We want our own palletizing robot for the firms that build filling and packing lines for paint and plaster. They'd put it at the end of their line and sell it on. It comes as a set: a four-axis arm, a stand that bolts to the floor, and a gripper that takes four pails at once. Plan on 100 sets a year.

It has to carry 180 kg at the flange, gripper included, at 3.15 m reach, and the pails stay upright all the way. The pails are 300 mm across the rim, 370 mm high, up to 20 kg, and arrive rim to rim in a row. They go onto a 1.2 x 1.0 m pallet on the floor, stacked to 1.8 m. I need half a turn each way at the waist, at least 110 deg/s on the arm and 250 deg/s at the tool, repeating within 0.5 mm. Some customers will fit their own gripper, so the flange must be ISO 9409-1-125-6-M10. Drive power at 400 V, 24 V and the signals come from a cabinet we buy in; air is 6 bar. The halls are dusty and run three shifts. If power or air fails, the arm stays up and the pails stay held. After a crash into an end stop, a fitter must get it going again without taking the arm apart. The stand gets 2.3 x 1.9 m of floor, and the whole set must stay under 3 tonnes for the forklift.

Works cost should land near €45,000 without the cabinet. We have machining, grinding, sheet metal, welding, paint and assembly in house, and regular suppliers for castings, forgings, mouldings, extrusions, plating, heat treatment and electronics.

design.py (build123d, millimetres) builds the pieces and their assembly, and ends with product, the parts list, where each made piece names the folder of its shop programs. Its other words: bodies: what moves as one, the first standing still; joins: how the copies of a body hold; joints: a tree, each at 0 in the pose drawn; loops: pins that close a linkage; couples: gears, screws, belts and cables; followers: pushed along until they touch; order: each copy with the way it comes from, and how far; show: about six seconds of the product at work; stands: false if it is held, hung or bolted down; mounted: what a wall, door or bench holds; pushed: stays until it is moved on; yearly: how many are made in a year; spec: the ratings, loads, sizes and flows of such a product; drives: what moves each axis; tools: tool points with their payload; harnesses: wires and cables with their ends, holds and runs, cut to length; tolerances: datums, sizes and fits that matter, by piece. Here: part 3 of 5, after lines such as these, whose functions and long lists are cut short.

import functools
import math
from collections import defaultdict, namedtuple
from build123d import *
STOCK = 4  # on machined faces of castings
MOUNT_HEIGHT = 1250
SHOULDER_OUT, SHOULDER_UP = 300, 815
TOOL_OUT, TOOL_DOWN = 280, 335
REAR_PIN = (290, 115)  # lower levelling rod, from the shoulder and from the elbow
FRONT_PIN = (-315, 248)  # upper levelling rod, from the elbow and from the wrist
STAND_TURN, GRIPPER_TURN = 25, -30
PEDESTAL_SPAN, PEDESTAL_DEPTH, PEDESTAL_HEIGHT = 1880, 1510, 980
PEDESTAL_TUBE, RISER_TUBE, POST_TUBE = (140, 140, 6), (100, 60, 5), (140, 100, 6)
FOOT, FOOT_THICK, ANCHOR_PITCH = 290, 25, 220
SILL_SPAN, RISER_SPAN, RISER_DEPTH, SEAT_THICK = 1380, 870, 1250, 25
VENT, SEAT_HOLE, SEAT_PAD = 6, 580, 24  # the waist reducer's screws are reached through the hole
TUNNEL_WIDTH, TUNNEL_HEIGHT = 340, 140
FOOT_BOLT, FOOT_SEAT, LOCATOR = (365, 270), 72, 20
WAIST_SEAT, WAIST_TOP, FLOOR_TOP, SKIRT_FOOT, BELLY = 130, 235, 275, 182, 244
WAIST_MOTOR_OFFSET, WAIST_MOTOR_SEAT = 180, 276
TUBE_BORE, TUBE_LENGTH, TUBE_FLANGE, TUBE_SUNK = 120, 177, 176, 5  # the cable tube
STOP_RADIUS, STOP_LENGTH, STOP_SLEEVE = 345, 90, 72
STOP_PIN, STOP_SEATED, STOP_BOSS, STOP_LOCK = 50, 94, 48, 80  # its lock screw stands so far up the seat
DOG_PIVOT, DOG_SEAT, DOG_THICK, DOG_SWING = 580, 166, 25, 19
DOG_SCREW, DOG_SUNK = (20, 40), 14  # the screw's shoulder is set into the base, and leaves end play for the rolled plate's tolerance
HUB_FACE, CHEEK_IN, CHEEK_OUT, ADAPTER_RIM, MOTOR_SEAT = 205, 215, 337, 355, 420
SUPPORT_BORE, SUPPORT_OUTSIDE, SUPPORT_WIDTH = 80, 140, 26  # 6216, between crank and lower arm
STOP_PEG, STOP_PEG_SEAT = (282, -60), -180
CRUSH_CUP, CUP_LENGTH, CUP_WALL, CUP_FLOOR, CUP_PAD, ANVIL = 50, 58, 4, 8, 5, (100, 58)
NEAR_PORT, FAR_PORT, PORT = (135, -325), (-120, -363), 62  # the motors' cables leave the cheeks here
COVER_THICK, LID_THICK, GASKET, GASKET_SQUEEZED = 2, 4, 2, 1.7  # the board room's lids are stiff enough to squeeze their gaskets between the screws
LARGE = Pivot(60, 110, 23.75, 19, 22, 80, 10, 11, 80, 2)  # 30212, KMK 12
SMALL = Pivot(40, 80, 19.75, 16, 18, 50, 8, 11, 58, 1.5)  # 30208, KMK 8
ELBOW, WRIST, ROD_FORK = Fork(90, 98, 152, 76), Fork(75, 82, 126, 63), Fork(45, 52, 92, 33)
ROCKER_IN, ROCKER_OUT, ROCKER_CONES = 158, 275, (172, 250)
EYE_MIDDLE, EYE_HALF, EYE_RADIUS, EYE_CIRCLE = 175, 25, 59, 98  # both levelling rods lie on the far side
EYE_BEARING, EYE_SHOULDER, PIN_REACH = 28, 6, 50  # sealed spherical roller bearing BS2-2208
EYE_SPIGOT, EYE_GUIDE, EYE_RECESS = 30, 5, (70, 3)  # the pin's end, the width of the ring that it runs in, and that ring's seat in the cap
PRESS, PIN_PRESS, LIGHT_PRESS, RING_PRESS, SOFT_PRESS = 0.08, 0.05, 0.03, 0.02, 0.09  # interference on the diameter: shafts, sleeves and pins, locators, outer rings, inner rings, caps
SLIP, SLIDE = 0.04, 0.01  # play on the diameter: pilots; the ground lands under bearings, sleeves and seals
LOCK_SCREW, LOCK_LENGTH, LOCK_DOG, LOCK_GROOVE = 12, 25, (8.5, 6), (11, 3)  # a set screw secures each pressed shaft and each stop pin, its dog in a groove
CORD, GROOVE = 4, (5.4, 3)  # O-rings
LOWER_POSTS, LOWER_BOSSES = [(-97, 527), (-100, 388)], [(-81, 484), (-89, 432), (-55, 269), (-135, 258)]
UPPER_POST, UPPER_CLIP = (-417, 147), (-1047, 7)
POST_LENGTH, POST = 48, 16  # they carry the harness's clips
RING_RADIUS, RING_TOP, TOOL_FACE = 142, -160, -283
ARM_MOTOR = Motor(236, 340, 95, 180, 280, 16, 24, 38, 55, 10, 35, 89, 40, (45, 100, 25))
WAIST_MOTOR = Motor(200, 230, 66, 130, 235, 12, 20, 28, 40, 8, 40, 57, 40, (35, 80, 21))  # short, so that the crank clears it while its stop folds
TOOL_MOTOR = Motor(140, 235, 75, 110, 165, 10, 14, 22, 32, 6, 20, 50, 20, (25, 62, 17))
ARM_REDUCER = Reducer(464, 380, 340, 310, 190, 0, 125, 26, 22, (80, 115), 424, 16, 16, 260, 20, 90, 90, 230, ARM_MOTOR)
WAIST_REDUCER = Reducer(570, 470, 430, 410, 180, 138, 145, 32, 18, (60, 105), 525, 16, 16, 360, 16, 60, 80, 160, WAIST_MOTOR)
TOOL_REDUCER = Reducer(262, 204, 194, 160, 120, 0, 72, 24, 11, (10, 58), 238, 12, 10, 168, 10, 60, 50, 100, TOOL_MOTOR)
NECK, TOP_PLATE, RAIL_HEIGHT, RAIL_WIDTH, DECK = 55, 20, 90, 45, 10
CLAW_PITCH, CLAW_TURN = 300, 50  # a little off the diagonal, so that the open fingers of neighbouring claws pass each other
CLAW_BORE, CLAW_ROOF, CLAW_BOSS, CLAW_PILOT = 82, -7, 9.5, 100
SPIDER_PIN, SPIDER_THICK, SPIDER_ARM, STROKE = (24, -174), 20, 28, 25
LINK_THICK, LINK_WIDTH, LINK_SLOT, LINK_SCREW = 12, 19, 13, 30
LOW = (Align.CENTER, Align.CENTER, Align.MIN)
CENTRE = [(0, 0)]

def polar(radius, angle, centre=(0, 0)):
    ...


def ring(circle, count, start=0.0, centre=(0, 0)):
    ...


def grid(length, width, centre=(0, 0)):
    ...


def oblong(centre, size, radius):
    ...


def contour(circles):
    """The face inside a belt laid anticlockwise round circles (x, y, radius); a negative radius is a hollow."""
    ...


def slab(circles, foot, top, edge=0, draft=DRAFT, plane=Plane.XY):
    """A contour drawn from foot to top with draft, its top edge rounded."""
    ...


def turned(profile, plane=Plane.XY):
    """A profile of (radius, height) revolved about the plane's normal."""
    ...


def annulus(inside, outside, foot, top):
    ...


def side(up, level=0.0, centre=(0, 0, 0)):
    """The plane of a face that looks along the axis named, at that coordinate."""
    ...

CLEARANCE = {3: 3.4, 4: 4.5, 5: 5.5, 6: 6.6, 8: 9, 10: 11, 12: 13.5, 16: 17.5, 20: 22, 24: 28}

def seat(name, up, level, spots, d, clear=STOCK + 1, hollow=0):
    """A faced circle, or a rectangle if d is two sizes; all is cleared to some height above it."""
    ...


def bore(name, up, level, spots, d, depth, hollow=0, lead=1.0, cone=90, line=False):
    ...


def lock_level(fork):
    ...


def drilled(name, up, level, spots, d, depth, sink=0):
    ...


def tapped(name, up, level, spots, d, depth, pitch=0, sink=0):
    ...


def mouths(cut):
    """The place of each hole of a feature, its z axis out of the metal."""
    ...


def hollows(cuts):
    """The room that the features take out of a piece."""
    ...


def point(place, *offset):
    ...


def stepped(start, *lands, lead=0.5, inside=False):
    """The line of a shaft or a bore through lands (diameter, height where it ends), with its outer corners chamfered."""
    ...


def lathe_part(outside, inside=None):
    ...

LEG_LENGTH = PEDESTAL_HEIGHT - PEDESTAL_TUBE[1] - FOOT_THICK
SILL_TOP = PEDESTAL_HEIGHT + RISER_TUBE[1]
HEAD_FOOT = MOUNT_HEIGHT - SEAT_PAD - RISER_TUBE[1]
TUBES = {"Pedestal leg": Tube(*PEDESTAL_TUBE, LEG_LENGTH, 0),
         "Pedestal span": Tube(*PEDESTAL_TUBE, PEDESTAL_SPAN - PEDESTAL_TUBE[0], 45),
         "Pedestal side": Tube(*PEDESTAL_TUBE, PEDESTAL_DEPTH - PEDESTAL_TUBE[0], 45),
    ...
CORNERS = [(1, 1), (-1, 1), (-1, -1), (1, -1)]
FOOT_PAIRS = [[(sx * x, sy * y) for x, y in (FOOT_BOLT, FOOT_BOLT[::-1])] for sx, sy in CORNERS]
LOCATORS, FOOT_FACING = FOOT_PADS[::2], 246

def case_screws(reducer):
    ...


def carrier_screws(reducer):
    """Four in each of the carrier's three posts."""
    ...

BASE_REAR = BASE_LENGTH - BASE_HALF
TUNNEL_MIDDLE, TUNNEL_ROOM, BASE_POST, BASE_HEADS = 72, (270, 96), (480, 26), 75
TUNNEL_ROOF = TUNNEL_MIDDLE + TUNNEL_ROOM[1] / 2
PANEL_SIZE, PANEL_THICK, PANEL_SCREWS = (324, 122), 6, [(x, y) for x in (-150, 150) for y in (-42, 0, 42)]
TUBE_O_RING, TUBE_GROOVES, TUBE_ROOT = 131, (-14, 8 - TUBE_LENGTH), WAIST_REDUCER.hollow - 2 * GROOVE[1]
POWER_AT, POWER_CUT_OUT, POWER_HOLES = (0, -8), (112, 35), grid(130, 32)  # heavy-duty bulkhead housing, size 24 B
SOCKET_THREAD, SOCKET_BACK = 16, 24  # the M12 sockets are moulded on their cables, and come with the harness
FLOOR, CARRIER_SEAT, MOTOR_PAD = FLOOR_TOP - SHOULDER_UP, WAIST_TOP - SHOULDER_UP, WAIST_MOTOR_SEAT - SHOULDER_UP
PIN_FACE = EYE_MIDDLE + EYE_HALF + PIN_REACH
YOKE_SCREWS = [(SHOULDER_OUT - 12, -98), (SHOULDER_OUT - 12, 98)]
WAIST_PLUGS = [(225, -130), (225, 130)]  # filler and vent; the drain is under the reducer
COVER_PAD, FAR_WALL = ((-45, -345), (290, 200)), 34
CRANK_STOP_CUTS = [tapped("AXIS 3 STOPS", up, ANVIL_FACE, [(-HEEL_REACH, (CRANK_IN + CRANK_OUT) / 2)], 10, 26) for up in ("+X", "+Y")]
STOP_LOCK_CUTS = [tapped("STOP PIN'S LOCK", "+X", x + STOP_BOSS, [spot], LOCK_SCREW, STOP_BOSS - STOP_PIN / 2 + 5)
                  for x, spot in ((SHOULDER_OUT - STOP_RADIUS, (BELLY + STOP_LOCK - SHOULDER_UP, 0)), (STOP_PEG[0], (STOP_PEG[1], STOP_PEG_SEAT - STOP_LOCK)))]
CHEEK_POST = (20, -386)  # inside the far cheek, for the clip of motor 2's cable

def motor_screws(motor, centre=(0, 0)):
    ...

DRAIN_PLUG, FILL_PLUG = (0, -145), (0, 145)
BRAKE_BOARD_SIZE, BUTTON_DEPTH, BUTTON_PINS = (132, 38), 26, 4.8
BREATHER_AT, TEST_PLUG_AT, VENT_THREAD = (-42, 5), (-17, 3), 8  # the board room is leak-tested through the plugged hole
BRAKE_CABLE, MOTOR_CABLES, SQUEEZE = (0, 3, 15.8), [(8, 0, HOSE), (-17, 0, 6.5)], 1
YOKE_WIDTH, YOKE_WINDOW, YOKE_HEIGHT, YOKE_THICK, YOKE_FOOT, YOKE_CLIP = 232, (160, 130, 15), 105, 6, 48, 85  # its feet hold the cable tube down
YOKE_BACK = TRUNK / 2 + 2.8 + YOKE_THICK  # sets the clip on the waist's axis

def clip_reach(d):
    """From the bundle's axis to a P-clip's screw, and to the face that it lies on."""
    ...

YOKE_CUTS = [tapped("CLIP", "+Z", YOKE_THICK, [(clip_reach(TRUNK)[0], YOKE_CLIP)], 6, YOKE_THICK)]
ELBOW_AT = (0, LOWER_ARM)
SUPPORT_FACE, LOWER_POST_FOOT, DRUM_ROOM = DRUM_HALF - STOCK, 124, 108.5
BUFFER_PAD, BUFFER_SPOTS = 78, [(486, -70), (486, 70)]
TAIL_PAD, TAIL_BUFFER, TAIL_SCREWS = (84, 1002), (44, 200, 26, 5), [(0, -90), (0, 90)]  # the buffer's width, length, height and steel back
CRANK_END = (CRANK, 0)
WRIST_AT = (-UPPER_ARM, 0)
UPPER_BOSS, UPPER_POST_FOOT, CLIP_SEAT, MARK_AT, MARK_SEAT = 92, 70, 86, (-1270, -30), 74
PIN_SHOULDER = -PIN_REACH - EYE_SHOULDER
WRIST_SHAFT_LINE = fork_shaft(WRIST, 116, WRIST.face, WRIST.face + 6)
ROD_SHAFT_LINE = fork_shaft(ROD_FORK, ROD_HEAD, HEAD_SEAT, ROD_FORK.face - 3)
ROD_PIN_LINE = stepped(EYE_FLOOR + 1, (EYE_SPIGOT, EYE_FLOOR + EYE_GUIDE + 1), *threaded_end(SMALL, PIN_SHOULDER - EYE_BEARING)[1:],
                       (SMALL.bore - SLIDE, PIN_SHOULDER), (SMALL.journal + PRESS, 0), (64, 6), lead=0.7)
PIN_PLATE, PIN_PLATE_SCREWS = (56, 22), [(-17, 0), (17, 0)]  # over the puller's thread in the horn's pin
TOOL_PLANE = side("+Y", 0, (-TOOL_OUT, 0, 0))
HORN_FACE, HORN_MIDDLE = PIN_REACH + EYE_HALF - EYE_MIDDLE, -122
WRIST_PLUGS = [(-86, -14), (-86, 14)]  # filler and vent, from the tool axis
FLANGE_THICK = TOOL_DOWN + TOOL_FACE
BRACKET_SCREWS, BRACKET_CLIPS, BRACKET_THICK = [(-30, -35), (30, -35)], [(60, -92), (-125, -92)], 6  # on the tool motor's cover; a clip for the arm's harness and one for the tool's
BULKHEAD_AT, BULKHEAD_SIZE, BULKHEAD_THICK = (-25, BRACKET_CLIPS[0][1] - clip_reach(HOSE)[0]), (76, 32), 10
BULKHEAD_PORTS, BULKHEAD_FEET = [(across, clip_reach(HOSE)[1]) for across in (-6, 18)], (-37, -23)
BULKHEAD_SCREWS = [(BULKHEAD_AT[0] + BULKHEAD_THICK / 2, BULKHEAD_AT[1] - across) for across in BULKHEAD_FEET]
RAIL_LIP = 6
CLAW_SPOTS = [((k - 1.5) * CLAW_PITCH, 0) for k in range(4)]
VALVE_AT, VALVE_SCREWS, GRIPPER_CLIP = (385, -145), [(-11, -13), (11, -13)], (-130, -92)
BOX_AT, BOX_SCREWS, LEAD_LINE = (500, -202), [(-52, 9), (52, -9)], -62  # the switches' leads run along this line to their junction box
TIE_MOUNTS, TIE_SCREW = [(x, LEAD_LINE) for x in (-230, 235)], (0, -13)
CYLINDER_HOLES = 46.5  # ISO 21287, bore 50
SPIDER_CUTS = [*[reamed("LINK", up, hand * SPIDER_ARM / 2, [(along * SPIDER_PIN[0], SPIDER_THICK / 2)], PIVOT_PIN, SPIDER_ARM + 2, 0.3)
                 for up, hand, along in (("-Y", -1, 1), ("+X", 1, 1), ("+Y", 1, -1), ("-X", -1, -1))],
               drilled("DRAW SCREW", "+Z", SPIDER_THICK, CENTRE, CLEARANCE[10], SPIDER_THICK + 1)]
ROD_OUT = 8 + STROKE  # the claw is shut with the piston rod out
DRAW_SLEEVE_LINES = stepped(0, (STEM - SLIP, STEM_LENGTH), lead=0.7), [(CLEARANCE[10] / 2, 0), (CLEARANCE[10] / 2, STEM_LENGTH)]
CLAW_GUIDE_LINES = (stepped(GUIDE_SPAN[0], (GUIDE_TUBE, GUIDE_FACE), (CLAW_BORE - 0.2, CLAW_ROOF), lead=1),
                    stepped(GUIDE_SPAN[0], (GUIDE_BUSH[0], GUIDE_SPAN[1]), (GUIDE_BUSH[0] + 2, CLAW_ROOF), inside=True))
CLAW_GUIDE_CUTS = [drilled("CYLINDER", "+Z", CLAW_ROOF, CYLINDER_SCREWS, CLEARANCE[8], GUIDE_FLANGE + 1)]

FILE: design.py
def make_spider():
    """The cylinder pushes it down, and its four links, each in its finger's middle plane, draw the fingers shut"""
    with BuildPart() as spider:
        with BuildSketch() as cross:
            with PolarLocations(0, 2, angular_range=180):
                Rectangle(2 * SPIDER_PIN[0] + 18, SPIDER_ARM)
            fillet(cross.vertices(), 2)
            with PolarLocations(SPIDER_PIN[0] - LINK_WIDTH / 2 - 1, 4):
                RectangleRounded(SPIDER_ARM, LINK_SLOT, 1, align=(Align.MIN, Align.CENTER), mode=Mode.SUBTRACT)
        extrude(amount=SPIDER_THICK)
        add(hollows(SPIDER_CUTS), mode=Mode.SUBTRACT)
    return spider.part


def make_draw_sleeve():
    """The spider's stem"""
    return lathe_part(*DRAW_SLEEVE_LINES)


def make_claw_guide():
    """Piloted in the claw's bore, it takes a swinging pail's side force off the piston rod"""
    with BuildPart() as guide:
        add(lathe_part(*CLAW_GUIDE_LINES))
        add(hollows(CLAW_GUIDE_CUTS), mode=Mode.SUBTRACT)
    return guide.part


# ---------------------------------------------------------------- bought: fasteners, bearings and seals
HEADS = {4: (7, 3), 6: (10, 5), 8: (13, 6), 10: (16, 8), 12: (18, 10), 16: (24, 14), 20: (30, 17)}  # across the head, and its key


def hexagon(flats, foot, top):
    with BuildPart() as prism:
        with BuildSketch(Plane.XY.offset(foot)):
            RegularPolygon(flats / 2, 6, major_radius=False)
        extrude(amount=top - foot)
    return prism.part


def combined(solids, rooms=()):
    with BuildPart() as piece:
        add(solids)
        if rooms:
            add(rooms, mode=Mode.SUBTRACT)
    return piece.part


def socket_screw(d, length, head, key):
    """A shank under a head given as (radius, height), with a hexagon socket."""
    top = head[-1][1]
    return combined(turned([(0, -length), (d / 2 - 0.5, -length), (d / 2, 0.5 - length), *head, (0, top)]), [hexagon(key, top - 0.55 * key, top)])


def cap_screw(d, length):
    across, key = HEADS[d]
    return socket_screw(d, length, [(d / 2, 0), (across / 2, 0), (across / 2, 0.9 * d), (across / 2 - 0.09 * d, d)], key)


def countersunk_screw(d, length):
    return socket_screw(d, length, [(d / 2, -0.62 * d), (1.12 * d, 0)], round(0.6 * d))


def button_screw(d, length):
    return socket_screw(d, length, [(d / 2, 0), (0.875 * d, 0), (0.875 * d, 0.08 * d), (0.7 * d, 0.33 * d), (0.4 * d, 0.55 * d)], round(0.65 * d))


def shoulder_screw(shoulder, grip, d, length, play=0, end_play=0.2):
    (across, key), r, top = HEADS[shoulder], (shoulder - play) / 2, grip + end_play
    return socket_screw(d, length, [(d / 2, 0), (r, 0), (r, top), (across / 2, top), (across / 2, grip + 0.7 * shoulder)], key - 2)


def lock_screw():
    return combined(lathe_part(stepped(0, LOCK_DOG, (LOCK_SCREW, LOCK_LENGTH))), [hexagon(6, LOCK_LENGTH - 5, LOCK_LENGTH)])


def finger_nut():
    return combined([hexagon(10, 0, 5.2), turned([(0, 5.2), (4.7, 5.2), (4, 7), (0, 7)])], [annulus(0, 6, 0, 7)])


def screw_plug(d, length, collar, key):
    return socket_screw(d, length, [(d / 2, 0), (d / 2 + 3, 0), (d / 2 + 3, collar)], key)


def foot_bolt():
    return combined([lathe_part(stepped(-100, (24, 1), lead=0.6)), hexagon(36, 0, 15)])


def dowel(d, length):
    return lathe_part(stepped(0, (d, length), lead=d / 10))


def diamond_pin(d, length, seated):
    """Its free end is relieved along x, so that it locates only across."""
    with BuildPart() as pin:
        add(lathe_part(stepped(0, (d + PIN_PRESS, seated), (0.97 * d, length), lead=d / 10)))
        for flank in (-30, 30):
            with Locations((0, 0, seated)), PolarLocations(0.85 * d, 2, flank):
                Box(d, d, length, align=LOW, mode=Mode.SUBTRACT)
    return pin.part


def lock_nut(pivot):
    with BuildPart() as nut:
        add(lathe_part([(pivot.nut_outside / 2 - 4, 0), (pivot.nut_outside / 2, 2.5), (pivot.nut_outside / 2, pivot.nut)], [(pivot.bore / 2, 0), (pivot.bore / 2, pivot.nut)]))
        with PolarLocations(pivot.nut_outside / 2, 4):
            Box(5, 6, 3 * pivot.nut, mode=Mode.SUBTRACT)
    return nut.part


def raceway(pivot, play=0):
    section = (pivot.outside - pivot.bore) / 2
    return [(pivot.outside / 2 - share * section - play, height) for share, height in ((0.35, pivot.width - pivot.cone), (0.18, pivot.cup))]


def bearing_cup(pivot):
    return turned([(pivot.outside / 2, pivot.cup), (pivot.outside / 2, 0), (raceway(pivot)[0][0], 0), *raceway(pivot)])


def bearing_cone(pivot):
    rib = (pivot.bore + pivot.outside) / 4
    return turned([(pivot.bore / 2, pivot.width), (pivot.bore / 2, pivot.width - pivot.cone), *raceway(pivot, SLIP / 2), (rib, pivot.cup + 1), (rib, pivot.width)])


def rolling_bearing(bore, outside, width, inner=True, outer=True):
    """Whole, or one of its rings; the row of balls or rollers goes with the inner one."""
    row, ball = (bore + outside) / 4, 0.3 * min(width, (outside - bore) / 2)
    rings = [annulus(bore, 2 * row - ball, 0, width)] * inner + [annulus(2 * row + ball, outside, 0, width)] * outer
    with BuildPart() as bearing:
        add(rings)
        with Locations((0, 0, width / 2)):
            Torus(row, ball if inner else ball + SLIP / 2, mode=Mode.ADD if inner else Mode.SUBTRACT)
    return bearing.part


def lip_seal(shaft, outside, width):
    """The lip is drawn free, smaller than its shaft."""
    r, rim, wall = shaft / 2 - min(shaft / 150, 1.1), outside / 2, 2.5
    return turned([(rim, 0), (rim, -width), (rim - wall, -width), (rim - wall, -wall), (r + 4, -wall), (r + 4, 1 - width), (r, 1 - width), (r, 3 - width), (r + 1.5, 0)])


def o_ring(bore):
    with BuildPart() as seal:
        Torus((bore + CORD) / 2, CORD / 2)
    return seal.part


def groove(bore, floor):
    return annulus(bore, bore + 2 * GROOVE[0], floor, floor + GROOVE[1])


def sintered_bush(inside, outside, length):
    """Sold oversize (s7), for a bore of H7."""
    with BuildPart() as bush:
        Cylinder(outside / 2, length, align=LOW)
        Cylinder(inside / 2, 3 * length, mode=Mode.SUBTRACT)
        chamfer(bush.edges().filter_by(GeomType.CIRCLE), 0.4)
    return bush.part


def rubber_buffer():
    return turned([(0, -28), (5, -28), (5, 0), (25, 0), (25, 17), (22, 20), (0, 20)])


def cup_pad():
    """Its stem is drawn free, larger than the bore."""
    return lathe_part(stepped(-6, (CRUSH_CUP - 2 * CUP_WALL + 0.5, 0), (CRUSH_CUP, CUP_PAD), lead=1))


def tail_buffer():
    width, length, height, back = TAIL_BUFFER
    with BuildPart() as buffer:
        Box(width, length, back, align=LOW)
        with BuildSketch(Plane.XZ):
            add(contour([(3 - width / 2, back - 1, 2), (width / 2 - 3, back - 1, 2), (0, height - 10, 10)]))
        extrude(amount=length / 2, both=True)
        add(hollows([seat("HEADS", "+Z", back, TAIL_SCREWS, 12, height), drilled("SCREWS", "+Z", back, TAIL_SCREWS, CLEARANCE[6], back)]), mode=Mode.SUBTRACT)
    return buffer.part


# ---------------------------------------------------------------- bought: reducers, teeth and ring pins not drawn
CASE_FRONT, SPIGOT, GEAR_WIDTH, MESH, SEAL_WIDTH = 10, 8, 12, 0.4, 11
CENTRE_GEAR = 200  # the hollow reducer's, where it drives the three crankshafts
# The drains, each at the bottom of its oil room: in the waist's carrier, and in the rear of the tool reducer's case
WAIST_DRAIN, TOOL_DRAIN = ("+Z", WAIST_REDUCER.length, [polar(185, 120)]), ("+X", TOOL_REDUCER.case / 2 - 2, [(0, TOOL_REDUCER.front + 2)])
WAIST_DRAIN_CUTS = [tapped("DRAIN", *WAIST_DRAIN, 16, 13, 1.5), drilled("DRAIN", *WAIST_DRAIN, 10, 32)]
TOOL_DRAIN_CUTS = [tapped("DRAIN", *TOOL_DRAIN, 16, 12.5, 1.5), drilled("DRAIN", *TOOL_DRAIN, 7, 30), seat("DRAIN", *TOOL_DRAIN, 24)]


def reducer_o_ring(reducer):
    """Its bore, and the floor of its groove."""
    return (reducer.carrier - 14, 0) if reducer.hollow else (reducer.pilot + 6, reducer.flange[1] - GROOVE[1])


def case_cuts(reducer):
    spots, (foot, top), d = case_screws(reducer), reducer.flange, reducer.case_screw
    if reducer is WAIST_REDUCER:
        return [tapped("CASE", "+Z", top, spots, d, top - foot)]
    return [drilled("CASE", "+Z", top, spots, CLEARANCE[d], top - foot)] + TOOL_DRAIN_CUTS * (reducer is TOOL_REDUCER)


def carrier_cuts(reducer):
    spots, d = carrier_screws(reducer), reducer.screw
    if reducer is TOOL_REDUCER:
        return [tapped("OUTPUT", "-Z", 0, spots, d, 15)]
    return [drilled("OUTPUT", "+Z", reducer.length, spots, CLEARANCE[d], reducer.length), bore("HEADS", "+Z", reducer.length, spots, HEADS[d][0] + 2, d + 2, lead=0),
            *WAIST_DRAIN_CUTS * (reducer is WAIST_REDUCER)]


def reducer_case(reducer):
    (foot, top), race, pins, seal = reducer.flange, reducer.pilot - 20, reducer.journal + 18, reducer.carrier + 20
    outside = stepped(CASE_FRONT, *[(reducer.pilot - SLIP, foot)] * (foot > CASE_FRONT), (reducer.case, top), (reducer.pilot - SLIP, reducer.length), lead=1)
    rooms = [annulus(0, seal, 0, reducer.front), annulus(0, race, 0, reducer.front + reducer.race), annulus(0, pins, 0, reducer.length), annulus(0, race, rear_race(reducer), reducer.length)]
    return combined(lathe_part(outside), rooms + hollows(case_cuts(reducer)) + [groove(*reducer_o_ring(reducer))])


def rear_race(reducer):
    return reducer.length - reducer.race - (SEAL_WIDTH + 2 if reducer.hollow else 3)


def main_bearing(reducer):
    return rolling_bearing(reducer.journal, reducer.pilot - 20, reducer.race)


def reducer_seal(reducer):
    return lip_seal(reducer.carrier, reducer.carrier + 20, SEAL_WIDTH)


def carrier_posts(reducer, play=0):
    r = reducer.journal / 2
    return [slab([(*polar(share * r, reducer.clock + 120 * post + angle), r / 10 + play) for share, angle in ((0.86, -30), (0.86, -10), (0.86, 10), (0.86, 30), (0.6, 0))],
                 reducer.front, rear_race(reducer), draft=0) for post in range(3)]


def crank_spots(reducer):
    return ring(reducer.gears + (CENTRE_GEAR if reducer.hollow else reducer.motor.pinion), 3, reducer.clock + 60)


def crank_bores(reducer):
    return [slab([(*spot, reducer.gears / 5)], reducer.front - 2, reducer.length, draft=0) for spot in crank_spots(reducer)]


def reducer_carrier(reducer):
    journal, rear = reducer.journal - SLIP, rear_race(reducer)
    plates = [lathe_part(stepped(-SPIGOT, (reducer.spigot - SLIP, 0), (reducer.carrier, reducer.front - 1), (journal + 10, reducer.front), (journal, reducer.front + reducer.race), lead=0.4)),
              lathe_part(stepped(rear, (journal, rear + reducer.race), (reducer.carrier if reducer.hollow else journal + 10, reducer.length)))]
    rooms = crank_bores(reducer) + hollows(carrier_cuts(reducer))
    if reducer.hollow:
        pockets = [(*spot, reducer.gears / 2 + 2) for spot in crank_spots(reducer)] + [(WAIST_MOTOR_OFFSET, 0, 25)]
        rooms += [annulus(0, reducer.hollow, -SPIGOT, reducer.length), annulus(reducer.spigot + 4, 2 * WAIST_MOTOR_OFFSET - 34, 0, reducer.front - 2), groove(*reducer_o_ring(reducer)),
                  slab([(0, 0, reducer.hollow / 2 + 2)], -SPIGOT, 0, draft=20),  # lead-in for the cable tube's O-ring
                  *[slab([pocket], 0, reducer.front - 2, draft=0) for pocket in pockets]]
    return combined(plates + carrier_posts(reducer), rooms)


def disc_width(reducer):
    return (rear_race(reducer) - reducer.front - reducer.race) / 2


def cycloid_disc(reducer):
    foot = reducer.front + reducer.race
    return combined(annulus(max(reducer.hollow, reducer.motor.pinion) + 6, reducer.journal + 16, foot + 0.2, foot + disc_width(reducer) - 0.2), carrier_posts(reducer, 2) + crank_bores(reducer))


def crankshaft(reducer):
    shaft, start = 0.4 * reducer.gears, reducer.front - 2
    if reducer.hollow:
        return lathe_part(stepped(start - GEAR_WIDTH - 1, (reducer.gears - MESH, start - 1), (shaft, reducer.length)))
    return lathe_part(stepped(start, (shaft, reducer.length + 2), (reducer.gears - MESH, reducer.length + 2 + GEAR_WIDTH)))


def centre_gear():
    end = WAIST_REDUCER.front - 2
    return lathe_part(stepped(3, (2 * WAIST_MOTOR_OFFSET - WAIST_MOTOR.pinion - MESH, 3 + GEAR_WIDTH), (CENTRE_GEAR, end)), stepped(3, (WAIST_REDUCER.spigot + 4, end), inside=True))


def shaft_key(motor, top):
    return slab(oblong((motor.shaft / 2, 0), (6, motor.key), 0.4), -motor.stub, top, draft=0)


def input_pinion(motor):
    hub = lathe_part(stepped(-motor.reach, (motor.pinion, -motor.stub - 2), (motor.shaft + 16, -SPIGOT - 2)),
                     stepped(-motor.reach, (14, -motor.stub - 8), (CLEARANCE[8], -motor.stub), (motor.shaft + SLIP, -SPIGOT - 2), inside=True))
    return combined(hub, [shaft_key(motor, 0)])


# ---------------------------------------------------------------- bought: servo motors, from the flange's face
END_WALL, COVER_WALL, SOCKET_BOX, SOCKET_PITCH = 4, 6, 32, 44


def motor_room(motor):
    """Where the room between the bearings starts and ends, and where the housing ends."""
    end = motor.length - motor.cover
    return END_WALL + motor.bearing[2], end - END_WALL - motor.bearing[2], end


def cut_square(size, diagonal, corner=6):
    along = (diagonal - corner) * math.sqrt(2) - size / 2 + corner
    return [(sx * x, sy * y, corner) for sx, sy in CORNERS for x, y in ((size / 2 - corner, along), (along, size / 2 - corner))[::sx * sy]]

def motor_housing(motor):
    front, rear, end = motor_room(motor)
    head = HEADS[motor.screw][0] / 2
    solids = [slab(cut_square(motor.square, motor.circle / 2 + head + 4), 0, motor.flange, 2, 0), slab(cut_square(motor.square - 10, motor.circle / 2 - head - 3), motor.flange, end, draft=0),
              slab(oblong((0, 0), (motor.square / 5, motor.square), 4), motor.flange, end, draft=0), lathe_part(stepped(-SPIGOT, (motor.spigot - SLIP, 2), lead=1))]
    if motor is ARM_MOTOR:  # a boss with a blanking screw, and the pad of the type plate
        flank = side("-X", 5 - motor.square / 2)
        solids += [slab([(-35, 30 - end, 14)], -2, 4, 1, plane=flank), flank.location * Pos(-35, 30 - end, 4) * button_screw(8, 4), slab(oblong((32, -end / 2), (36, 90), 3), -2, 1.5, plane=flank)]
    rooms = [annulus(0, motor.bearing[0] + 1, -SPIGOT, end), annulus(0, motor.bearing[1], END_WALL, end - END_WALL), annulus(0, 0.8 * motor.square, front, rear), groove(motor.spigot + 6, 0)]
    return combined(solids, rooms + hollows([drilled("FLANGE", "+Z", motor.flange, motor_screws(motor), CLEARANCE[motor.screw], motor.flange)]))


def motor_stator(motor):
    front, rear, _ = motor_room(motor)
    heads, ends = motor.square / 10, (0.74 * motor.square, 0.8 * motor.square, 0.54 * motor.square, 0.48 * motor.square + 2)
    return lathe_part(*[stepped(front + 3, (winding, front + heads), (iron, rear - heads), (winding, rear - 3), lead=2, inside=inside) for winding, iron, inside in ((*ends[:2], False), (*ends[2:], True))])


def rotor_cuts(motor):
    return [tapped("PINION", "-Z", -motor.stub, CENTRE, 8, 20)]


def motor_rotor(motor):
    (front, rear, end), journal = motor_room(motor), motor.bearing[0] - SLIP
    line = stepped(-motor.stub, (motor.shaft, -SPIGOT), (journal, front), (journal + 8, front + 20), (0.48 * motor.square, rear - 20), (journal + 8, rear), (journal, end), (17, motor.length - 20))
    return combined([lathe_part(line), shaft_key(motor, -SPIGOT - 4)], hollows(rotor_cuts(motor)))


def motor_brake(motor):
    d, end = 0.62 * motor.square, 0.45 * motor.cover
    return lathe_part(stepped(0, (d, 6), (d - 20, 11), (d, end)), stepped(0, (18, end), inside=True))


def resolver():
    return lathe_part(stepped(0, (52, 16), (44, 22)), stepped(0, (18, 22), inside=True))


def motor_sockets(motor):
    """The mouths of the power and the resolver socket: under the cover, or on the small motor along its side."""
    if motor is TOOL_MOTOR:
        return [side("-Z", motor.length - motor.cover - 8, (x, -(motor.square + SOCKET_BOX) / 2, 0)).location for x in (-SOCKET_PITCH / 2, SOCKET_PITCH / 2)]
    return [side("-Y", -motor.square / 2 - SOCKET_BOX, (x, 0, motor.length - motor.cover / 2)).location for x in (SOCKET_PITCH / 2, -SOCKET_PITCH / 2)]


def motor_cover_cuts(motor):
    return [tapped("HOSE BRACKET", "+Z", motor.length, BRACKET_SCREWS, 6, 2 * COVER_WALL + 1)] * (motor is TOOL_MOTOR)


def motor_cover(motor):
    foot, box = motor.length - motor.cover, SOCKET_BOX if motor is TOOL_MOTOR else SOCKET_BOX / 2
    solids = [slab(cut_square(motor.square, motor.square / 2, 14), foot, motor.length, 7), slab(oblong((0, -motor.square / 2), (2.2 * SOCKET_PITCH, 2 * box), 6), foot + 6, motor.length - 10, 4),
              *[place * turned([(0, -18), (d / 2, -18), (d / 2, 0), (d / 2 - 1.5, 0), (d / 2 - 1.5, -2), (0, -2)]) for place, d in zip(motor_sockets(motor), (motor.socket, 16))]]
    inside = motor.square - 2 * COVER_WALL
    return combined(solids, [slab(cut_square(inside, inside / 2, 10), foot, motor.length - 2 * COVER_WALL), *hollows(motor_cover_cuts(motor))])


# ---------------------------------------------------------------- bought: air, sockets and clips
G18, G14 = (9.73, 0.907), (13.16, 1.337)  # pipe threads: diameter, pitch
CYLINDER, CYLINDER_LENGTH, CYLINDER_PORTS = 65.5, 70, (10, 60)
CYLINDER_CUTS = [tapped("FIXING", "-Z", 0, grid(CYLINDER_HOLES, CYLINDER_HOLES), 8, 16), tapped("PORTS", "+Y", CYLINDER / 2, [(0, z) for z in CYLINDER_PORTS], G18[0], 6.5, G18[1])]
PISTON_CUTS = [tapped("ROD", "-Z", -ROD_OUT, CENTRE, 10, 22)]
VALVE_SIZE, VALVE_SOCKET = (67, 35, 22), (0, 6, 36)
VALVE_CUTS = [tapped("PORTS", up, hand * VALVE_SIZE[1] / 2, [(x, VALVE_SIZE[2] / 2) for x in ports], G14[0], 9, G14[1]) for up, hand, ports in (("+Y", 1, (-11.25, 11.25)), ("-Y", -1, (0,)))]
FITTING_HEIGHT, CHECK_HEIGHT, TEE_HEIGHT, TEE_REACH, CLIP_LEGS = 21, 32, 15, 22, 2.2
INNER_RAIL_CUTS = [drilled("HOSES", "+Y", RAIL_WIDTH / 2, [(CYLINDER / 2 + TEE_HEIGHT, z + CLAW_BOSS - DECK - RAIL_HEIGHT / 2) for z in CYLINDER_PORTS], 14, RAIL_WIDTH + 1),
                   drilled("LEADS", "+Y", RAIL_WIDTH / 2, [(LEAD_LINE, -RAIL_WIDTH / 2)], 18, RAIL_WIDTH + 1)]
SWITCH_SIZE, SWITCH_AT = (6, 5, 40), (-12, 2.5 - CYLINDER / 2, 18)  # in the cylinder's slot
BOX_SIZE, BOX_SOCKETS = (114, 30, 18), [(-40, 0, 30), *[(x, 0, 23) for x in range(-21, 44, 16)]]  # the trunk's, the valve's and the four switches'
TIE_SADDLE = 7


def cylinder_body():
    return combined(slab(oblong((0, 0), (CYLINDER, CYLINDER), 8), 0, CYLINDER_LENGTH, draft=0),
                    [annulus(0, 16, 0, 20), annulus(0, 50, 18, 18 + STROKE + 14), annulus(0, 48, 12, CYLINDER_LENGTH - 6), *hollows(CYLINDER_CUTS),
                     Pos(*SWITCH_AT[:2]) * Box(*SWITCH_SIZE[:2], CYLINDER_LENGTH, align=LOW)])


def junction_box():
    sockets = [slab([(x, y, 4 if k else 6)], BOX_SIZE[2], top, draft=0) for k, (x, y, top) in enumerate(BOX_SOCKETS)]
    return combined([slab(oblong((0, 0), BOX_SIZE[:2], 2), 0, BOX_SIZE[2], draft=0), *sockets], hollows([drilled("FIXING", "+Z", BOX_SIZE[2], BOX_SCREWS, CLEARANCE[4], BOX_SIZE[2])]))


def tie_mount():
    """The bundle runs along x over its bridge."""
    with BuildPart() as mount:
        Box(12, 6, TIE_SADDLE, align=LOW)
        with Locations((0, -7.5)):
            Box(12, 21, 2, align=LOW)
        with Locations((0, 0, 2)):
            Box(6, 6, TIE_SADDLE - 4, align=LOW, mode=Mode.SUBTRACT)
        add(hollows([drilled("FIXING", "+Z", 2, [TIE_SCREW], CLEARANCE[4], 2)]), mode=Mode.SUBTRACT)
    return mount.part


def piston():
    return combined(lathe_part(stepped(-ROD_OUT, (16 - SLIP, 18), (50 - 2 * SLIP, 18 + 14), lead=0.3)), hollows(PISTON_CUTS))


def solenoid_valve():
    with BuildPart() as valve:
        Box(*VALVE_SIZE, align=LOW)
        Box(169, 12, VALVE_SIZE[2] - 5, align=LOW)
        with Locations((-60, 0), (60, 0)):
            Box(34, 29, VALVE_SIZE[2], align=LOW)  # coils
        with Locations(VALVE_SOCKET[:2]):
            add(annulus(9, 12, VALVE_SIZE[2], VALVE_SOCKET[2]))
        add([turned([(0, 0), (5.5, 0), (4, 16), (0, 16)], side("-Y", -VALVE_SIZE[1] / 2, (x, 0, VALVE_SIZE[2] / 2))) for x in (-21, 21)])  # silencers
        add(hollows([*VALVE_CUTS, drilled("FIXING", "+Z", VALVE_SIZE[2], VALVE_SCREWS, 4.3, VALVE_SIZE[2])]), mode=Mode.SUBTRACT)
    return valve.part


def panel_fitting(thread, under, flats, body, height, hollow):
    """A push-in fitting or a bulkhead union: thread, hexagon and barrel."""
    return combined([annulus(0, thread, -under, 0), hexagon(flats, 0, 5), annulus(0, body, 5, height)], [annulus(0, hollow, 6, height), annulus(0, 5, -under, 6)])


def cable_socket(wall):
    """From the front of the wall that it passes: a sealed back and a collar behind it, and the thread for its nut."""
    return combined([lathe_part(stepped(-wall - SOCKET_BACK, (14, -wall), (SOCKET_THREAD, 6), (14, 14))), hexagon(19, -wall - 4, -wall)], [annulus(0, 8.5, 6, 14)])


def thin_nut(thread, flats, height):
    return combined(hexagon(flats, 0, height), [annulus(0, thread, 0, height)])


def push_in_tee(outlets):
    with BuildPart() as tee:
        add([annulus(0, G18[0], -6, TEE_HEIGHT), hexagon(13, 0, 5)])
        for d, blind, mode in ((14, 7, Mode.ADD), (8, 3, Mode.SUBTRACT)):
            add(slab([(0, TEE_HEIGHT, d / 2)], -TEE_REACH if outlets == 2 else -blind, TEE_REACH, draft=0, plane=Plane.YZ), mode=mode)
        add(annulus(0, 5, -6, TEE_HEIGHT), mode=Mode.SUBTRACT)
    return tee.part


SLOT_NUT_CUTS = [tapped("THREAD", "+Z", -1, CENTRE, 8, 11)]


def slot_nut():
    with BuildPart() as nut:
        with BuildSketch(Plane.YZ):
            Polygon(*[(hand * across, -deep) for hand in (-1, 1) for across, deep in ((4.8, 1), (4.8, RAIL_LIP), (9.6, RAIL_LIP), (9.6, 9.2), (7, 12))[::-hand]], align=None)
        extrude(amount=10, both=True)
        add(hollows(SLOT_NUT_CUTS), mode=Mode.SUBTRACT)
    return nut.part


def p_clip(d):
    """The screw's hole is at the origin, and the bundle runs along y."""
    reach, height = clip_reach(d)
    with BuildPart() as clip:
        with BuildSketch(Plane.XZ):
            with Locations((-reach, 0)):
                Rectangle(reach + 7.5, CLIP_LEGS, align=Align.MIN)
            with Locations((-reach, height)):
                Circle(height)
                Circle(d / 2, mode=Mode.SUBTRACT)
        extrude(amount=7.5, both=True)
        Cylinder(3.2, 4 * CLIP_LEGS, mode=Mode.SUBTRACT)
    return clip.part


SOCKET_FOOT, SOCKET_DEPTH, UNION_DEPTH = 5, 14, 24


def power_socket():
    solids = [slab(oblong((0, 0), (140, 43), 4), 0, SOCKET_FOOT, draft=0), slab(oblong((0, 0), (120, 43), 4), SOCKET_FOOT, 29, draft=0), slab(oblong((0, 0), (110, 33), 2), 0, -SOCKET_DEPTH, draft=0)]
    return combined(solids, [slab(oblong((0, 0), (112, 35), 2), 14, 29, draft=0), *hollows([drilled("FIXING", "+Z", SOCKET_FOOT, POWER_HOLES, CLEARANCE[4], SOCKET_FOOT)])])


def port_grommet():
    return lathe_part(stepped(-12, (PORT + 2 * SQUEEZE, 0), (PORT + 10, 3), lead=1), stepped(-12, (PORT - 10, 3), lead=2, inside=True))


def push_button():
    return lathe_part(stepped(-BUTTON_DEPTH, (12, -20), (16, 0), (18, 1.5), (12, 2.5), lead=0.3))


def breather():
    return lathe_part(stepped(-VENT_THREAD, (12, 0), (22, 8), lead=1))


# ---------------------------------------------------------------- where the pieces sit, in the order of assembly
PLACES, BODIES, JOINS = defaultdict(list), defaultdict(list), []
UP, DOWN, FLIP, ARM_PLANE = (0, 0, 1), (0, 0, -1), Rot(0, 180, 0), Rot(90, 0, 0)
AT_STAND = Rot(0, 0, STAND_TURN)
AT_PEDESTAL = AT_STAND * Pos(0, (PEDESTAL_DEPTH - RISER_DEPTH) / 2)
AT_BASE = AT_STAND * Pos(Z=MOUNT_HEIGHT)
AT_PANEL = AT_BASE * side("+X", BASE_REAR + GASKET_SQUEEZED + PANEL_THICK, (0, 0, TUNNEL_MIDDLE)).location
AT_DOG = AT_BASE * Pos(DOG_PIVOT, 0, DOG_SEAT)
AT_SHOULDER = Pos(-SHOULDER_OUT, 0, MOUNT_HEIGHT + SHOULDER_UP) * ARM_PLANE
AT_YOKE = AT_SHOULDER * Pos(SHOULDER_OUT + YOKE_BACK, FLOOR) * Rot(0, -90, 0)
AT_ELBOW = AT_SHOULDER * Pos(*ELBOW_AT)
AT_WRIST = AT_ELBOW * Pos(*WRIST_AT)
AT_TOOL = AT_WRIST * TOOL_PLANE.location
AT_FLANGE = AT_TOOL * Pos(Z=-TOOL_DOWN) * Rot(0, 0, GRIPPER_TURN)
AT_RAILS = AT_FLANGE * Pos(Z=-NECK - TOP_PLATE - RAIL_HEIGHT / 2)
AT_DECK = AT_RAILS * Pos(Z=-RAIL_HEIGHT / 2 - DECK)
AT_VALVE = AT_DECK * Pos(*VALVE_AT, DECK) * Rot(0, 0, -90)
AT_CYLINDERS = [AT_DECK * Pos(*spot, CLAW_BOSS) for spot in CLAW_SPOTS]
AT_CLAWS = [AT_DECK * Pos(*spot) * Rot(0, 0, CLAW_TURN) for spot in CLAW_SPOTS]
AT_REDUCERS = {1: AT_BASE * Pos(Z=WAIST_TOP) * Rot(180, 0, 0), 2: AT_SHOULDER * FLIP * Pos(Z=HUB_FACE), 3: AT_SHOULDER * Pos(Z=HUB_FACE), 4: AT_TOOL * Pos(Z=TOOL_FACE)}
AT_MOTORS = {1: Pos(WAIST_MOTOR_OFFSET, 0, MOUNT_HEIGHT + WAIST_MOTOR_SEAT), 2: AT_SHOULDER * FLIP * Pos(Z=MOTOR_SEAT), 3: AT_SHOULDER * Pos(Z=MOTOR_SEAT), 4: AT_TOOL * Pos(Z=RING_TOP)}
AT_BRACKET = AT_MOTORS[4] * Pos(Z=TOOL_MOTOR.length)
AT_BULKHEAD = AT_BRACKET * Plane((*BULKHEAD_AT, BRACKET_THICK), (0, -1, 0), (-1, 0, 0)).location
AT_BOX = AT_DECK * Pos(*BOX_AT, DECK)
AT_POSTS = [AT_BASE * Pos(*BASE_POST, TUNNEL_ROOF), *[AT_SHOULDER * Pos(*spot, LOWER_POST_FOOT) for spot in LOWER_POSTS], AT_ELBOW * Pos(*UPPER_POST, UPPER_POST_FOOT),
            AT_SHOULDER * Pos(*CHEEK_POST, -CHEEK_IN) * FLIP]
AT_POST_CLIPS = [post * Pos(Z=-POST_LENGTH) * Rot(0, 0, turn) * FLIP for post, turn in zip(AT_POSTS, (-90, 0, 0, -90, 90))]
AT_CLIPS = [AT_YOKE * mouths(YOKE_CUTS[0])[0], AT_ELBOW * Pos(*UPPER_CLIP, CLIP_SEAT) * Rot(0, 0, -108),
            *[AT_BRACKET * Pos(*spot, BRACKET_THICK) * Rot(0, 0, 90) for spot in BRACKET_CLIPS], AT_FLANGE * Pos(*GRIPPER_CLIP, -NECK) * Rot(0, 0, 90)]
Drive = namedtuple("Drive", "size reducer on moves motor_on drawn_at range after rated peak speed")
# Rated torques are the motor's at standstill times the ratio, at an efficiency of about 0.85; the top speeds are 3,470, 4,980, 4,980 and 5,000 rpm of the motors.
# The controller also keeps axis 3 within 70 degrees of axis 2, so that no parallelogram folds; each is given its whole range
DRIVES = {1: Drive("Waist", WAIST_REDUCER, "stand", "frame", "frame", STAND_TURN, [STAND_TURN - 180, STAND_TURN + 180], {}, 4400, 11000, 130),
          2: Drive("Arm", ARM_REDUCER, "frame", "lower arm", "frame", 0, [-42, 85], {"axis 3": 16, "axis 4": -60}, 8000, 17500, 130),
          3: Drive("Arm", ARM_REDUCER, "frame", "crank", "frame", 0, [-20, 120], {"axis 1": 115, "axis 2": 50, "axis 4": -60}, 8000, 17500, 130),
          4: Drive("Tool", TOOL_REDUCER, "wrist", "tool", "wrist", GRIPPER_TURN, [-300 - GRIPPER_TURN, 300 - GRIPPER_TURN], {}, 700, 2000, 300)}


def at(place, spots, level=0, turn=Pos()):
    return [place * Pos(*spot, level) * turn for spot in spots]


def last(name):
    return f"{name}-{len(PLACES[name])}"


def put(name, body, places, way=UP, travel=60, **joins):
    """A step: the copies come along a way in the first one's own coordinates. A join names the copy, or for each the copy, that it is fast to."""
    places, copies = places if isinstance(places, list) else [places], []
    for k, place in enumerate(places):
        PLACES[name].append(place)
        copies.append(last(name))
        JOINS.extend([last(name), host if isinstance(host, str) else host[k], kind] for kind, host in joins.items())
    BODIES[body] += copies
    return {"put": copies, "from": heading(places[0], way), "travel": travel}


def heading(place, way=UP):
    return [round(value, 6) for value in (place * Pos(*way)).position - place.position]


def screws(d, length, body, places, clear=5):
    return put(f"Cap screw M{d}x{length}", body, places, travel=length + clear)


def together(*steps):
    return {**steps[0], "put": [copy for step in steps for copy in step["put"]]}


def aside(name, steps, way, travel):
    return [{"group": name, "steps": steps}, {"put": ["@" + name], "from": list(way), "travel": travel}]


def tube_frame(centre, long, short, stands_on):
    """Four mitred tubes, welded at the corners and to what they lie on."""
    spans, sides = ([centre * Rot(0, 0, turn + half) * Pos(0, -TUBES[other].length / 2) for half in (0, 180)] for turn, other in ((0, short), (90, long)))
    first = put(long, "stand", spans, weld=stands_on[::len(stands_on) // 2])
    second = put(short, "stand", sides)
    JOINS.extend([a, b, "weld"] for a in first["put"] for b in second["put"])
    if len(stands_on) == 4:
        JOINS.extend([a, b, "weld"] for a, b in zip(first["put"], stands_on[1::2]))
    return [first, second]


def stand_steps():
    upright, tube = Rot(0, 0, 90) * Rot(0, 90, 0), PEDESTAL_TUBE[0]
    corners = grid(PEDESTAL_SPAN - tube, PEDESTAL_DEPTH - tube)
    feet = put("Foot plate", "stand", at(AT_PEDESTAL, corners))
    legs = put("Pedestal leg", "stand", at(AT_PEDESTAL, corners, FOOT_THICK + LEG_LENGTH / 2, Rot(0, 0, 180) * upright), (-1, 0, 0), weld=feet["put"])
    steps = [feet, legs, *tube_frame(AT_PEDESTAL * Pos(Z=PEDESTAL_HEIGHT - tube / 2), "Pedestal span", "Pedestal side", legs["put"]),
             put("Pedestal bearer", "stand", AT_STAND * Pos(0, (RISER_DEPTH - tube) / 2, PEDESTAL_HEIGHT - tube / 2), travel=160, weld="Pedestal side-1"),
             *tube_frame(AT_STAND * Pos(Z=SILL_TOP - RISER_TUBE[1] / 2), "Riser sill", "Riser side", ["Pedestal span-1", "Pedestal bearer-1"])]
    posts = put("Riser post", "stand", at(AT_STAND, grid(RISER_SPAN - POST_TUBE[0], RISER_DEPTH - POST_TUBE[1]), (SILL_TOP + HEAD_FOOT) / 2, Rot(0, 0, 180) * upright), (-1, 0, 0),
                weld=["Riser sill-1"] * 2 + ["Riser sill-2"] * 2)
    JOINS.extend([["Pedestal bearer-1", "Pedestal side-2", "weld"], *[["Seat plate-1", under, "weld"] for under in ("Riser head-1", "Riser head-2", "Riser bearer-1", "Riser bearer-2")]])
    return [*steps, posts, *tube_frame(AT_STAND * Pos(Z=HEAD_FOOT + RISER_TUBE[1] / 2), "Riser head", "Riser bearer", posts["put"]),
            put("Seat plate", "stand", AT_BASE * Pos(Z=-SEAT_PAD)),
            put("Locator", "stand", AT_BASE * Pos(*LOCATORS[0], -16), press="Seat plate-1"),
            put("Diamond locator", "stand", AT_BASE * Pos(*LOCATORS[1], -16) * Rot(0, 0, 45), press="Seat plate-1")]


def at_carrier(axis):
    return AT_REDUCERS[axis] * Rot(0, 0, DRIVES[axis].drawn_at)


def reducer_step(axis, way):
    (size, reducer, on, moves, *_), case = DRIVES[axis], AT_REDUCERS[axis]
    carrier, name = at_carrier(axis), size + " reducer "
    seals = [case * Pos(Z=CASE_FRONT + 1) * FLIP] + [case * Pos(Z=reducer.length - 1)] * bool(reducer.hollow)
    return together(put(name + "case", on, case, way, 170),
                    put(name + "bearing", on, [case * Pos(Z=level) for level in (reducer.front, rear_race(reducer))]),
                    put(name + "seal", on, seals),
                    put(name + "carrier", moves, carrier),
                    put(name + "disc", moves, [carrier, carrier * Pos(Z=disc_width(reducer))]),
                    put(name + "crankshaft", moves, at(carrier, crank_spots(reducer))),
                    *([put(name + "centre gear", moves, carrier)] if reducer.hollow else []))


def carrier_screws_step(axis, length):
    """The joint face and the screws get liquid sealant, which is not drawn"""
    reducer = DRIVES[axis].reducer
    return screws(reducer.screw, length, DRIVES[axis].moves, at(at_carrier(axis), carrier_screws(reducer), reducer.length - reducer.screw - 2))


def o_ring_step(axis, body, way):
    size, reducer, *_ = DRIVES[axis]
    return put(size + " reducer O-ring", body, AT_REDUCERS[axis] * Pos(Z=reducer_o_ring(reducer)[1] + GROOVE[1] / 2), way)


def motor_steps(axis, length):
    (size, reducer, *_), on, place = DRIVES[axis], DRIVES[axis].motor_on, AT_MOTORS[axis]
    motor, name, rotor = reducer.motor, size + " motor ", f"rotor {axis}"
    _, rear, end = motor_room(motor)
    unit = together(put(name + "housing", on, place), put(name + "stator", on, place), put(name + "rotor", rotor, place),
                    put(name + "bearing", on, [place * Pos(Z=END_WALL), place * Pos(Z=rear)]), put(name + "brake", on, place * Pos(Z=end)),
                    put(name + "resolver", on, place * Pos(Z=end + 0.45 * motor.cover)), put(name + "cover", on, place))
    steps = [unit, put(size + " reducer pinion", rotor, place, DOWN), screws(8, 25, rotor, place * Pos(Z=-motor.stub - 8) * FLIP), put(name + "O-ring", on, place * Pos(Z=GROOVE[1] / 2), DOWN, 100)]
    return [*aside(f"motor {axis}", steps, heading(place), 110), screws(motor.screw, length, on, at(place, motor_screws(motor), motor.flange))]


def stop_pin_steps(axis, place, way):
    """The sleeve is held before the seat, and the pin goes through both from the back, so it can be renewed on the standing robot."""
    sleeve, pin = put("Stop buffer", "frame", place, way, 200), put("Stop pin", "frame", place, DOWN, STOP_SEATED + STOP_LENGTH + 5, press=last("Stop buffer"))
    lock = put("Lock screw", "frame", AT_SHOULDER * mouths(STOP_LOCK_CUTS[axis - 1])[0] * Pos(Z=STOP_PIN / 2 - LOCK_GROOVE[1] - STOP_BOSS))
    return [sleeve, pin, {"put": lock["put"], "path": [[LOCK_LENGTH + 15, 0, 0], [0, 0, 120]]}]


def cable_tube_steps():
    place = Pos(Z=MOUNT_HEIGHT + FLOOR_TOP - TUBE_SUNK)
    tube = put("Cable tube", "frame", place)
    seals = [put("Tube O-ring", "frame", place * Pos(Z=foot + GROOVE[0] / 2), DOWN, TUBE_LENGTH + foot + 10, press="Cable tube-1") for foot in TUBE_GROOVES]  # stretched into their grooves
    return aside("cable tube", [tube, *seals], UP, TUBE_LENGTH + 15)


def post_steps(index, body, wall, way, travel, screw=35):
    """A post is held in through the casting's opening, and screwed on from outside."""
    return [put("Cable post", body, AT_POSTS[index], way, travel), screws(8, screw, body, AT_POSTS[index] * Pos(Z=wall))]


def waist_steps():
    upside_down = [put("Turning frame", "frame", AT_SHOULDER),
                   o_ring_step(1, "frame", UP), reducer_step(1, UP), carrier_screws_step(1, 150), put("Oil plug", "frame", at_carrier(1) * mouths(WAIST_DRAIN_CUTS[0])[0]),
                   put("Base", "stand", AT_BASE, DOWN, 100), screws(16, 90, "stand", at(AT_BASE, case_screws(WAIST_REDUCER), BASE_HEADS, FLIP)),
                   *post_steps(0, "stand", TUNNEL_HEIGHT - TUNNEL_ROOF, (*polar(1, -6), 0), 260)]
    return [*aside("waist", upside_down, UP, 100),
            *[step for pair in FOOT_PAIRS for step in (put("Foot washer", "stand", at(AT_BASE, pair, FOOT_SEAT)), put("Foot bolt", "stand", at(AT_BASE, pair, FOOT_SEAT + 4), travel=145))],
            put("Stop dog", "stop dog", AT_DOG * Pos(Z=0.1), (1, 0, 0), 360), put("Dog screw", "stand", AT_DOG * Pos(Z=-DOG_SUNK), travel=80),
            *cable_tube_steps(), put("Oil plug", "frame", [AT_SHOULDER * Pos(x, FLOOR, z) * Rot(-90, 0, 0) for x, z in WAIST_PLUGS]),
            put("Cable yoke", "frame", AT_YOKE, (0, 1, 0)), screws(8, 20, "frame", [AT_SHOULDER * Pos(x, FLOOR + YOKE_THICK, z) * Rot(-90, 0, 0) for x, z in YOKE_SCREWS], YOKE_HEIGHT),
            *clip_steps(AT_CLIPS[0], "Trunk clip", "frame", 8), *motor_steps(1, 40)]


def clip_steps(place, name, body, screw=12, way=UP, travel=60):
    """The clip is fitted here, and opened again when the harness is laid in"""
    return [put(name, body, place, way, travel), screws(6, screw, body, place * Pos(Z=CLIP_LEGS))]


def inner_clip_steps():
    """The clips inside the castings come with the harness: the base's through the tunnel, the arms' through their hand holes."""
    return [*clip_steps(AT_POST_CLIPS[0], "Trunk clip", "stand", way=(0, 1, 0), travel=200),
            *[step for place in AT_POST_CLIPS[1:3] for step in clip_steps(place, "Branch clip", "lower arm", travel=240)],
            *clip_steps(AT_POST_CLIPS[3], "Hose clip", "upper arm", travel=130), *clip_steps(AT_POST_CLIPS[4], "Hose clip", "frame")]


def crank_stop_steps():
    return [step for cut in CRANK_STOP_CUTS for place in [AT_SHOULDER * mouths(cut)[0]] for step in (
        put("Crush cup", "frame", place), screws(10, 30, "frame", place * Pos(Z=CUP_FLOOR), CUP_LENGTH), put("Cup pad", "frame", place * Pos(Z=CUP_LENGTH), travel=20, press=last("Crush cup")))]


def shoulder_steps():
    bearing = AT_SHOULDER * Pos(Z=SUPPORT_FACE - SUPPORT_WIDTH)
    crank = [put("Crank", "crank", AT_SHOULDER), put("Crank journal", "crank", AT_SHOULDER, DOWN, press="Crank-1"),
             together(put("Support inner ring", "crank", bearing, DOWN, press="Crank journal-1"), put("Support outer ring", "lower arm", bearing))]
    steps = [put("Lower arm", "lower arm", AT_SHOULDER)]
    for index in (1, 2):
        steps += post_steps(index, "lower arm", SUPPORT_FACE - LOWER_POST_FOOT, DOWN, 280)
    steps = [*crank_stop_steps(), *aside("arm and crank", steps + aside("crank", crank, heading(AT_SHOULDER), 60), UP, 500)]
    for axis in (2, 3):
        cheek = AT_REDUCERS[axis] * Pos(Z=-HUB_FACE)
        steps += [reducer_step(axis, UP), carrier_screws_step(axis, 140), o_ring_step(axis, "frame", UP), put("Motor adapter", "frame", cheek),
                  screws(16, 90, "frame", at(cheek, case_screws(ARM_REDUCER), ADAPTER_RIM - 12)),
                  put("Drain plug", "frame", at(cheek, [DRAIN_PLUG], MOTOR_SEAT)), put("Oil plug", "frame", at(cheek, [FILL_PLUG], MOTOR_SEAT)), *motor_steps(axis, 50)]
    return [*steps, *stop_pin_steps(1, Pos(-STOP_RADIUS, 0, MOUNT_HEIGHT + BELLY) * FLIP, (1, 0, 0)), *stop_pin_steps(2, AT_SHOULDER * Pos(*STOP_PEG, STOP_PEG_SEAT), (0, -1, 0)),
            *post_steps(4, "frame", FAR_WALL, DOWN, 60, 50)]


def bearing_steps(size, pivot, place, hub, hub_body, shaft_body):
    """A taper roller bearing, the back of its cone at the place."""
    cup = place * Pos(Z=-pivot.width)
    return [put(size + " bearing cup", hub_body, cup, press=hub), put(size + " bearing cone", shaft_body, cup)]


def hub_steps(size, pivot, fork, place, hub, hub_body, shaft_body, spacer):
    near, far = ([*bearing_steps(size, pivot, face * Pos(Z=fork.cones), hub, hub_body, shaft_body), put(size + " seal", hub_body, face * Pos(Z=fork.hub - 1), press=hub)] for face in (place, place * FLIP))
    return [*near, put(spacer, shaft_body, place * Pos(Z=pivot.cone - fork.cones), DOWN, 2 * fork.hub), *far]


def lock_step(up, place, fork, pivot, body):
    return put("Lock screw", body, place * side(up, pivot.journal / 2 - LOCK_GROOVE[1], (0, 0, lock_level(fork))).location, travel=80)


def shaft_steps(name, line, fork, place, lock, casting, body):
    """Shaft and sleeve are drawn in by a hydraulic nut on the shaft's thread, with a prop between the cheeks."""
    outside, end = place * FLIP * Pos(Z=fork.face + 2), place * Pos(Z=line[0][1]) * FLIP
    return [put(name + " shaft", body, place, travel=2 * fork.face + 30, press=casting), lock_step(lock, place, fork, SMALL, body),
            put(name + " sleeve", body, outside * FLIP, DOWN, 90, press=casting), put("Small lock nut", body, outside, travel=20),
            put("Pivot cap", body, end, travel=20), put("Pivot cap screw", body, end * Pos(Z=7), travel=25)]


def eye_steps(place, lug, body, rod, rod_body):
    """A pin through the lug, and from the other side the eye's bearing, nut and cap."""
    bearing, cap = place * Pos(Z=PIN_SHOULDER - EYE_BEARING), place * FLIP * Pos(Z=PIN_REACH + 2 * EYE_HALF)
    lid = [put("Eye cap", rod_body, cap), put("Eye guide", rod_body, cap * Pos(Z=EYE_RECESS[1]), DOWN, 30, press=last("Eye cap"))]
    return [put("Rod pin", body, place, travel=110, press=lug), together(put("Eye inner ring", body, bearing, DOWN, 50), put("Eye outer ring", rod_body, bearing, press=rod)),
            put("Small lock nut", body, bearing * FLIP, travel=20), *aside(last("Eye cap").lower(), lid, heading(cap), 20), put("Eye cap screw", rod_body, at(cap, ring(EYE_CIRCLE, 4, 45), 6), travel=20)]


def elbow_steps():
    rod_ends, rocker = [AT_SHOULDER * Pos(*CRANK_END), AT_ELBOW * Pos(*CRANK_END)], ("Rocker-1", "rocker")
    lower_rod, upper_rod = ("Lower levelling rod-1", "lower rod"), ("Upper levelling rod-1", "upper rod")
    pad = AT_SHOULDER * side("+X", TAIL_PAD[0], (0, TAIL_PAD[1], 0)).location
    arm = [put("Upper arm", "upper arm", AT_ELBOW), *hub_steps("Large", LARGE, ELBOW, AT_ELBOW, "Upper arm-1", "upper arm", "lower arm", "Elbow spacer"),
           *hub_steps("Small", SMALL, WRIST, AT_WRIST, "Upper arm-1", "upper arm", "wrist", "Wrist spacer"), *post_steps(3, "upper arm", UPPER_BOSS - UPPER_POST_FOOT, DOWN, 170),
           put("Sync plate", "upper arm", AT_ELBOW * Pos(*MARK_AT, MARK_SEAT), glue="Upper arm-1"), *clip_steps(AT_CLIPS[1], "Hose clip", "upper arm")]
    links = [put("Rocker", "rocker", AT_ELBOW), *bearing_steps("Large", LARGE, AT_ELBOW * Pos(Z=-ROCKER_CONES[0]), *rocker, "lower arm"),
             put("Large seal", "rocker", AT_ELBOW * Pos(Z=-ROCKER_IN - 1), press="Rocker-1"), put("Rocker spacer", "lower arm", AT_ELBOW * Pos(Z=LARGE.cone - ROCKER_CONES[1]), DOWN, 90),
             *bearing_steps("Large", LARGE, AT_ELBOW * FLIP * Pos(Z=ROCKER_CONES[1]), *rocker, "lower arm"),
             put("Lower levelling rod", "lower rod", AT_SHOULDER * Pos(*REAR_PIN, -EYE_MIDDLE) * Rot(0, 0, 90)), *eye_steps(AT_ELBOW * Pos(*REAR_PIN, -PIN_FACE) * FLIP, *rocker, *lower_rod),
             put("Upper levelling rod", "upper rod", AT_WRIST * Pos(*FRONT_PIN, -EYE_MIDDLE)), *eye_steps(AT_ELBOW * Pos(*FRONT_PIN, -PIN_FACE) * FLIP, *rocker, *upper_rod)]
    push_rod = [put("Push rod", "push rod", rod_ends[0] * Rot(0, 0, 90)),
                *[step for end, body in zip(rod_ends, ("crank", "upper arm")) for step in hub_steps("Small", SMALL, ROD_FORK, end, "Push rod-1", "push rod", body, "Rod spacer")]]
    return [*aside("upper arm", arm, UP, 250), put("Elbow shaft", "lower arm", AT_ELBOW, travel=450, press="Lower arm-1"), lock_step("+Y", AT_ELBOW, ELBOW, LARGE, "lower arm"),
            put("Elbow sleeve", "lower arm", AT_ELBOW * Pos(Z=-ROCKER_CONES[0]), DOWN, 200, press="Lower arm-1"),
            {"group": "levelling links", "steps": links},
            {"put": ["@levelling links"], "turn": {"at": point(AT_ELBOW), "axis": heading(AT_ELBOW), "angle": 8}, "from": heading(AT_ELBOW, DOWN), "travel": 130},
            put("Large lock nut", "lower arm", AT_ELBOW * FLIP * Pos(Z=ROCKER_CONES[1])),
            put("Rocker cap", "rocker", AT_ELBOW * FLIP * Pos(Z=ROCKER_OUT), press="Rocker-1"),
            *eye_steps(AT_SHOULDER * Pos(*REAR_PIN, -PIN_FACE) * FLIP, "Turning frame-1", "frame", *lower_rod),
            *aside("push rod", push_rod, (1, 0, 0), 200),
            *shaft_steps("Rod", ROD_SHAFT_LINE, ROD_FORK, rod_ends[0], "+X", "Crank-1", "crank"), *shaft_steps("Rod", ROD_SHAFT_LINE, ROD_FORK, rod_ends[1], "+X", "Upper arm-1", "upper arm"),
            put("Arm buffer", "lower arm", [AT_SHOULDER * Pos(BUFFER_PAD, *spot) * Rot(0, 90, 0) for spot in BUFFER_SPOTS]),
            put("Tail buffer", "lower arm", pad), screws(6, 16, "lower arm", at(pad, TAIL_SCREWS, TAIL_BUFFER[3]))]

def wrist_steps():
    bracket = [put("Hose bracket", "wrist", AT_BRACKET), put("Tool bulkhead", "wrist", AT_BULKHEAD * Pos(Z=-BULKHEAD_THICK), (0, 1, 0)), screws(4, 16, "wrist", at(AT_BRACKET, BULKHEAD_SCREWS, 0, FLIP)),
               put("Air union", "wrist", at(AT_BULKHEAD, BULKHEAD_PORTS[1:]))]
    wrist = [put("Wrist housing", "wrist", AT_WRIST), o_ring_step(4, "wrist", DOWN), reducer_step(4, DOWN),
             screws(10, 70, "wrist", at(AT_REDUCERS[4], case_screws(TOOL_REDUCER), CASE_FRONT, FLIP)), put("Oil plug", "wrist", AT_REDUCERS[4] * mouths(TOOL_DRAIN_CUTS[0])[0]),
             put("Sync plate", "wrist", AT_REDUCERS[4] * Rot(0, 0, 90) * Pos(TOOL_REDUCER.case_circle / 2, 0, CASE_FRONT) * FLIP, glue="Tool reducer case-1"),
             put("Tool flange", "tool", AT_FLANGE, DOWN), screws(10, 30, "tool", at(AT_FLANGE, carrier_screws(TOOL_REDUCER), FLANGE_THICK - 16, FLIP)),
             put("Oil plug", "wrist", at(AT_TOOL, WRIST_PLUGS, RING_TOP - STOCK)), *motor_steps(4, 30),
             *aside("hose bracket", bracket, UP, 60), screws(6, 16, "wrist", at(AT_BRACKET, BRACKET_SCREWS, BRACKET_THICK)),
             *[step for place in AT_CLIPS[2:4] for step in clip_steps(place, "Hose clip", "wrist", 8)]]
    head = AT_WRIST * Pos(*FRONT_PIN, HORN_FACE + ROD_PIN_LINE[-1][1])
    return [*aside("wrist", wrist, (-1, 0, 0), 200), *shaft_steps("Wrist", WRIST_SHAFT_LINE, WRIST, AT_WRIST, "+Y", "Wrist housing-1", "wrist"),
            *eye_steps(AT_WRIST * Pos(*FRONT_PIN, HORN_FACE), "Wrist housing-1", "wrist", "Upper levelling rod-1", "upper rod"),
            put("Pin plate", "wrist", head, travel=20), put("Cover screw", "wrist", at(head, PIN_PLATE_SCREWS, COVER_THICK), travel=20)]
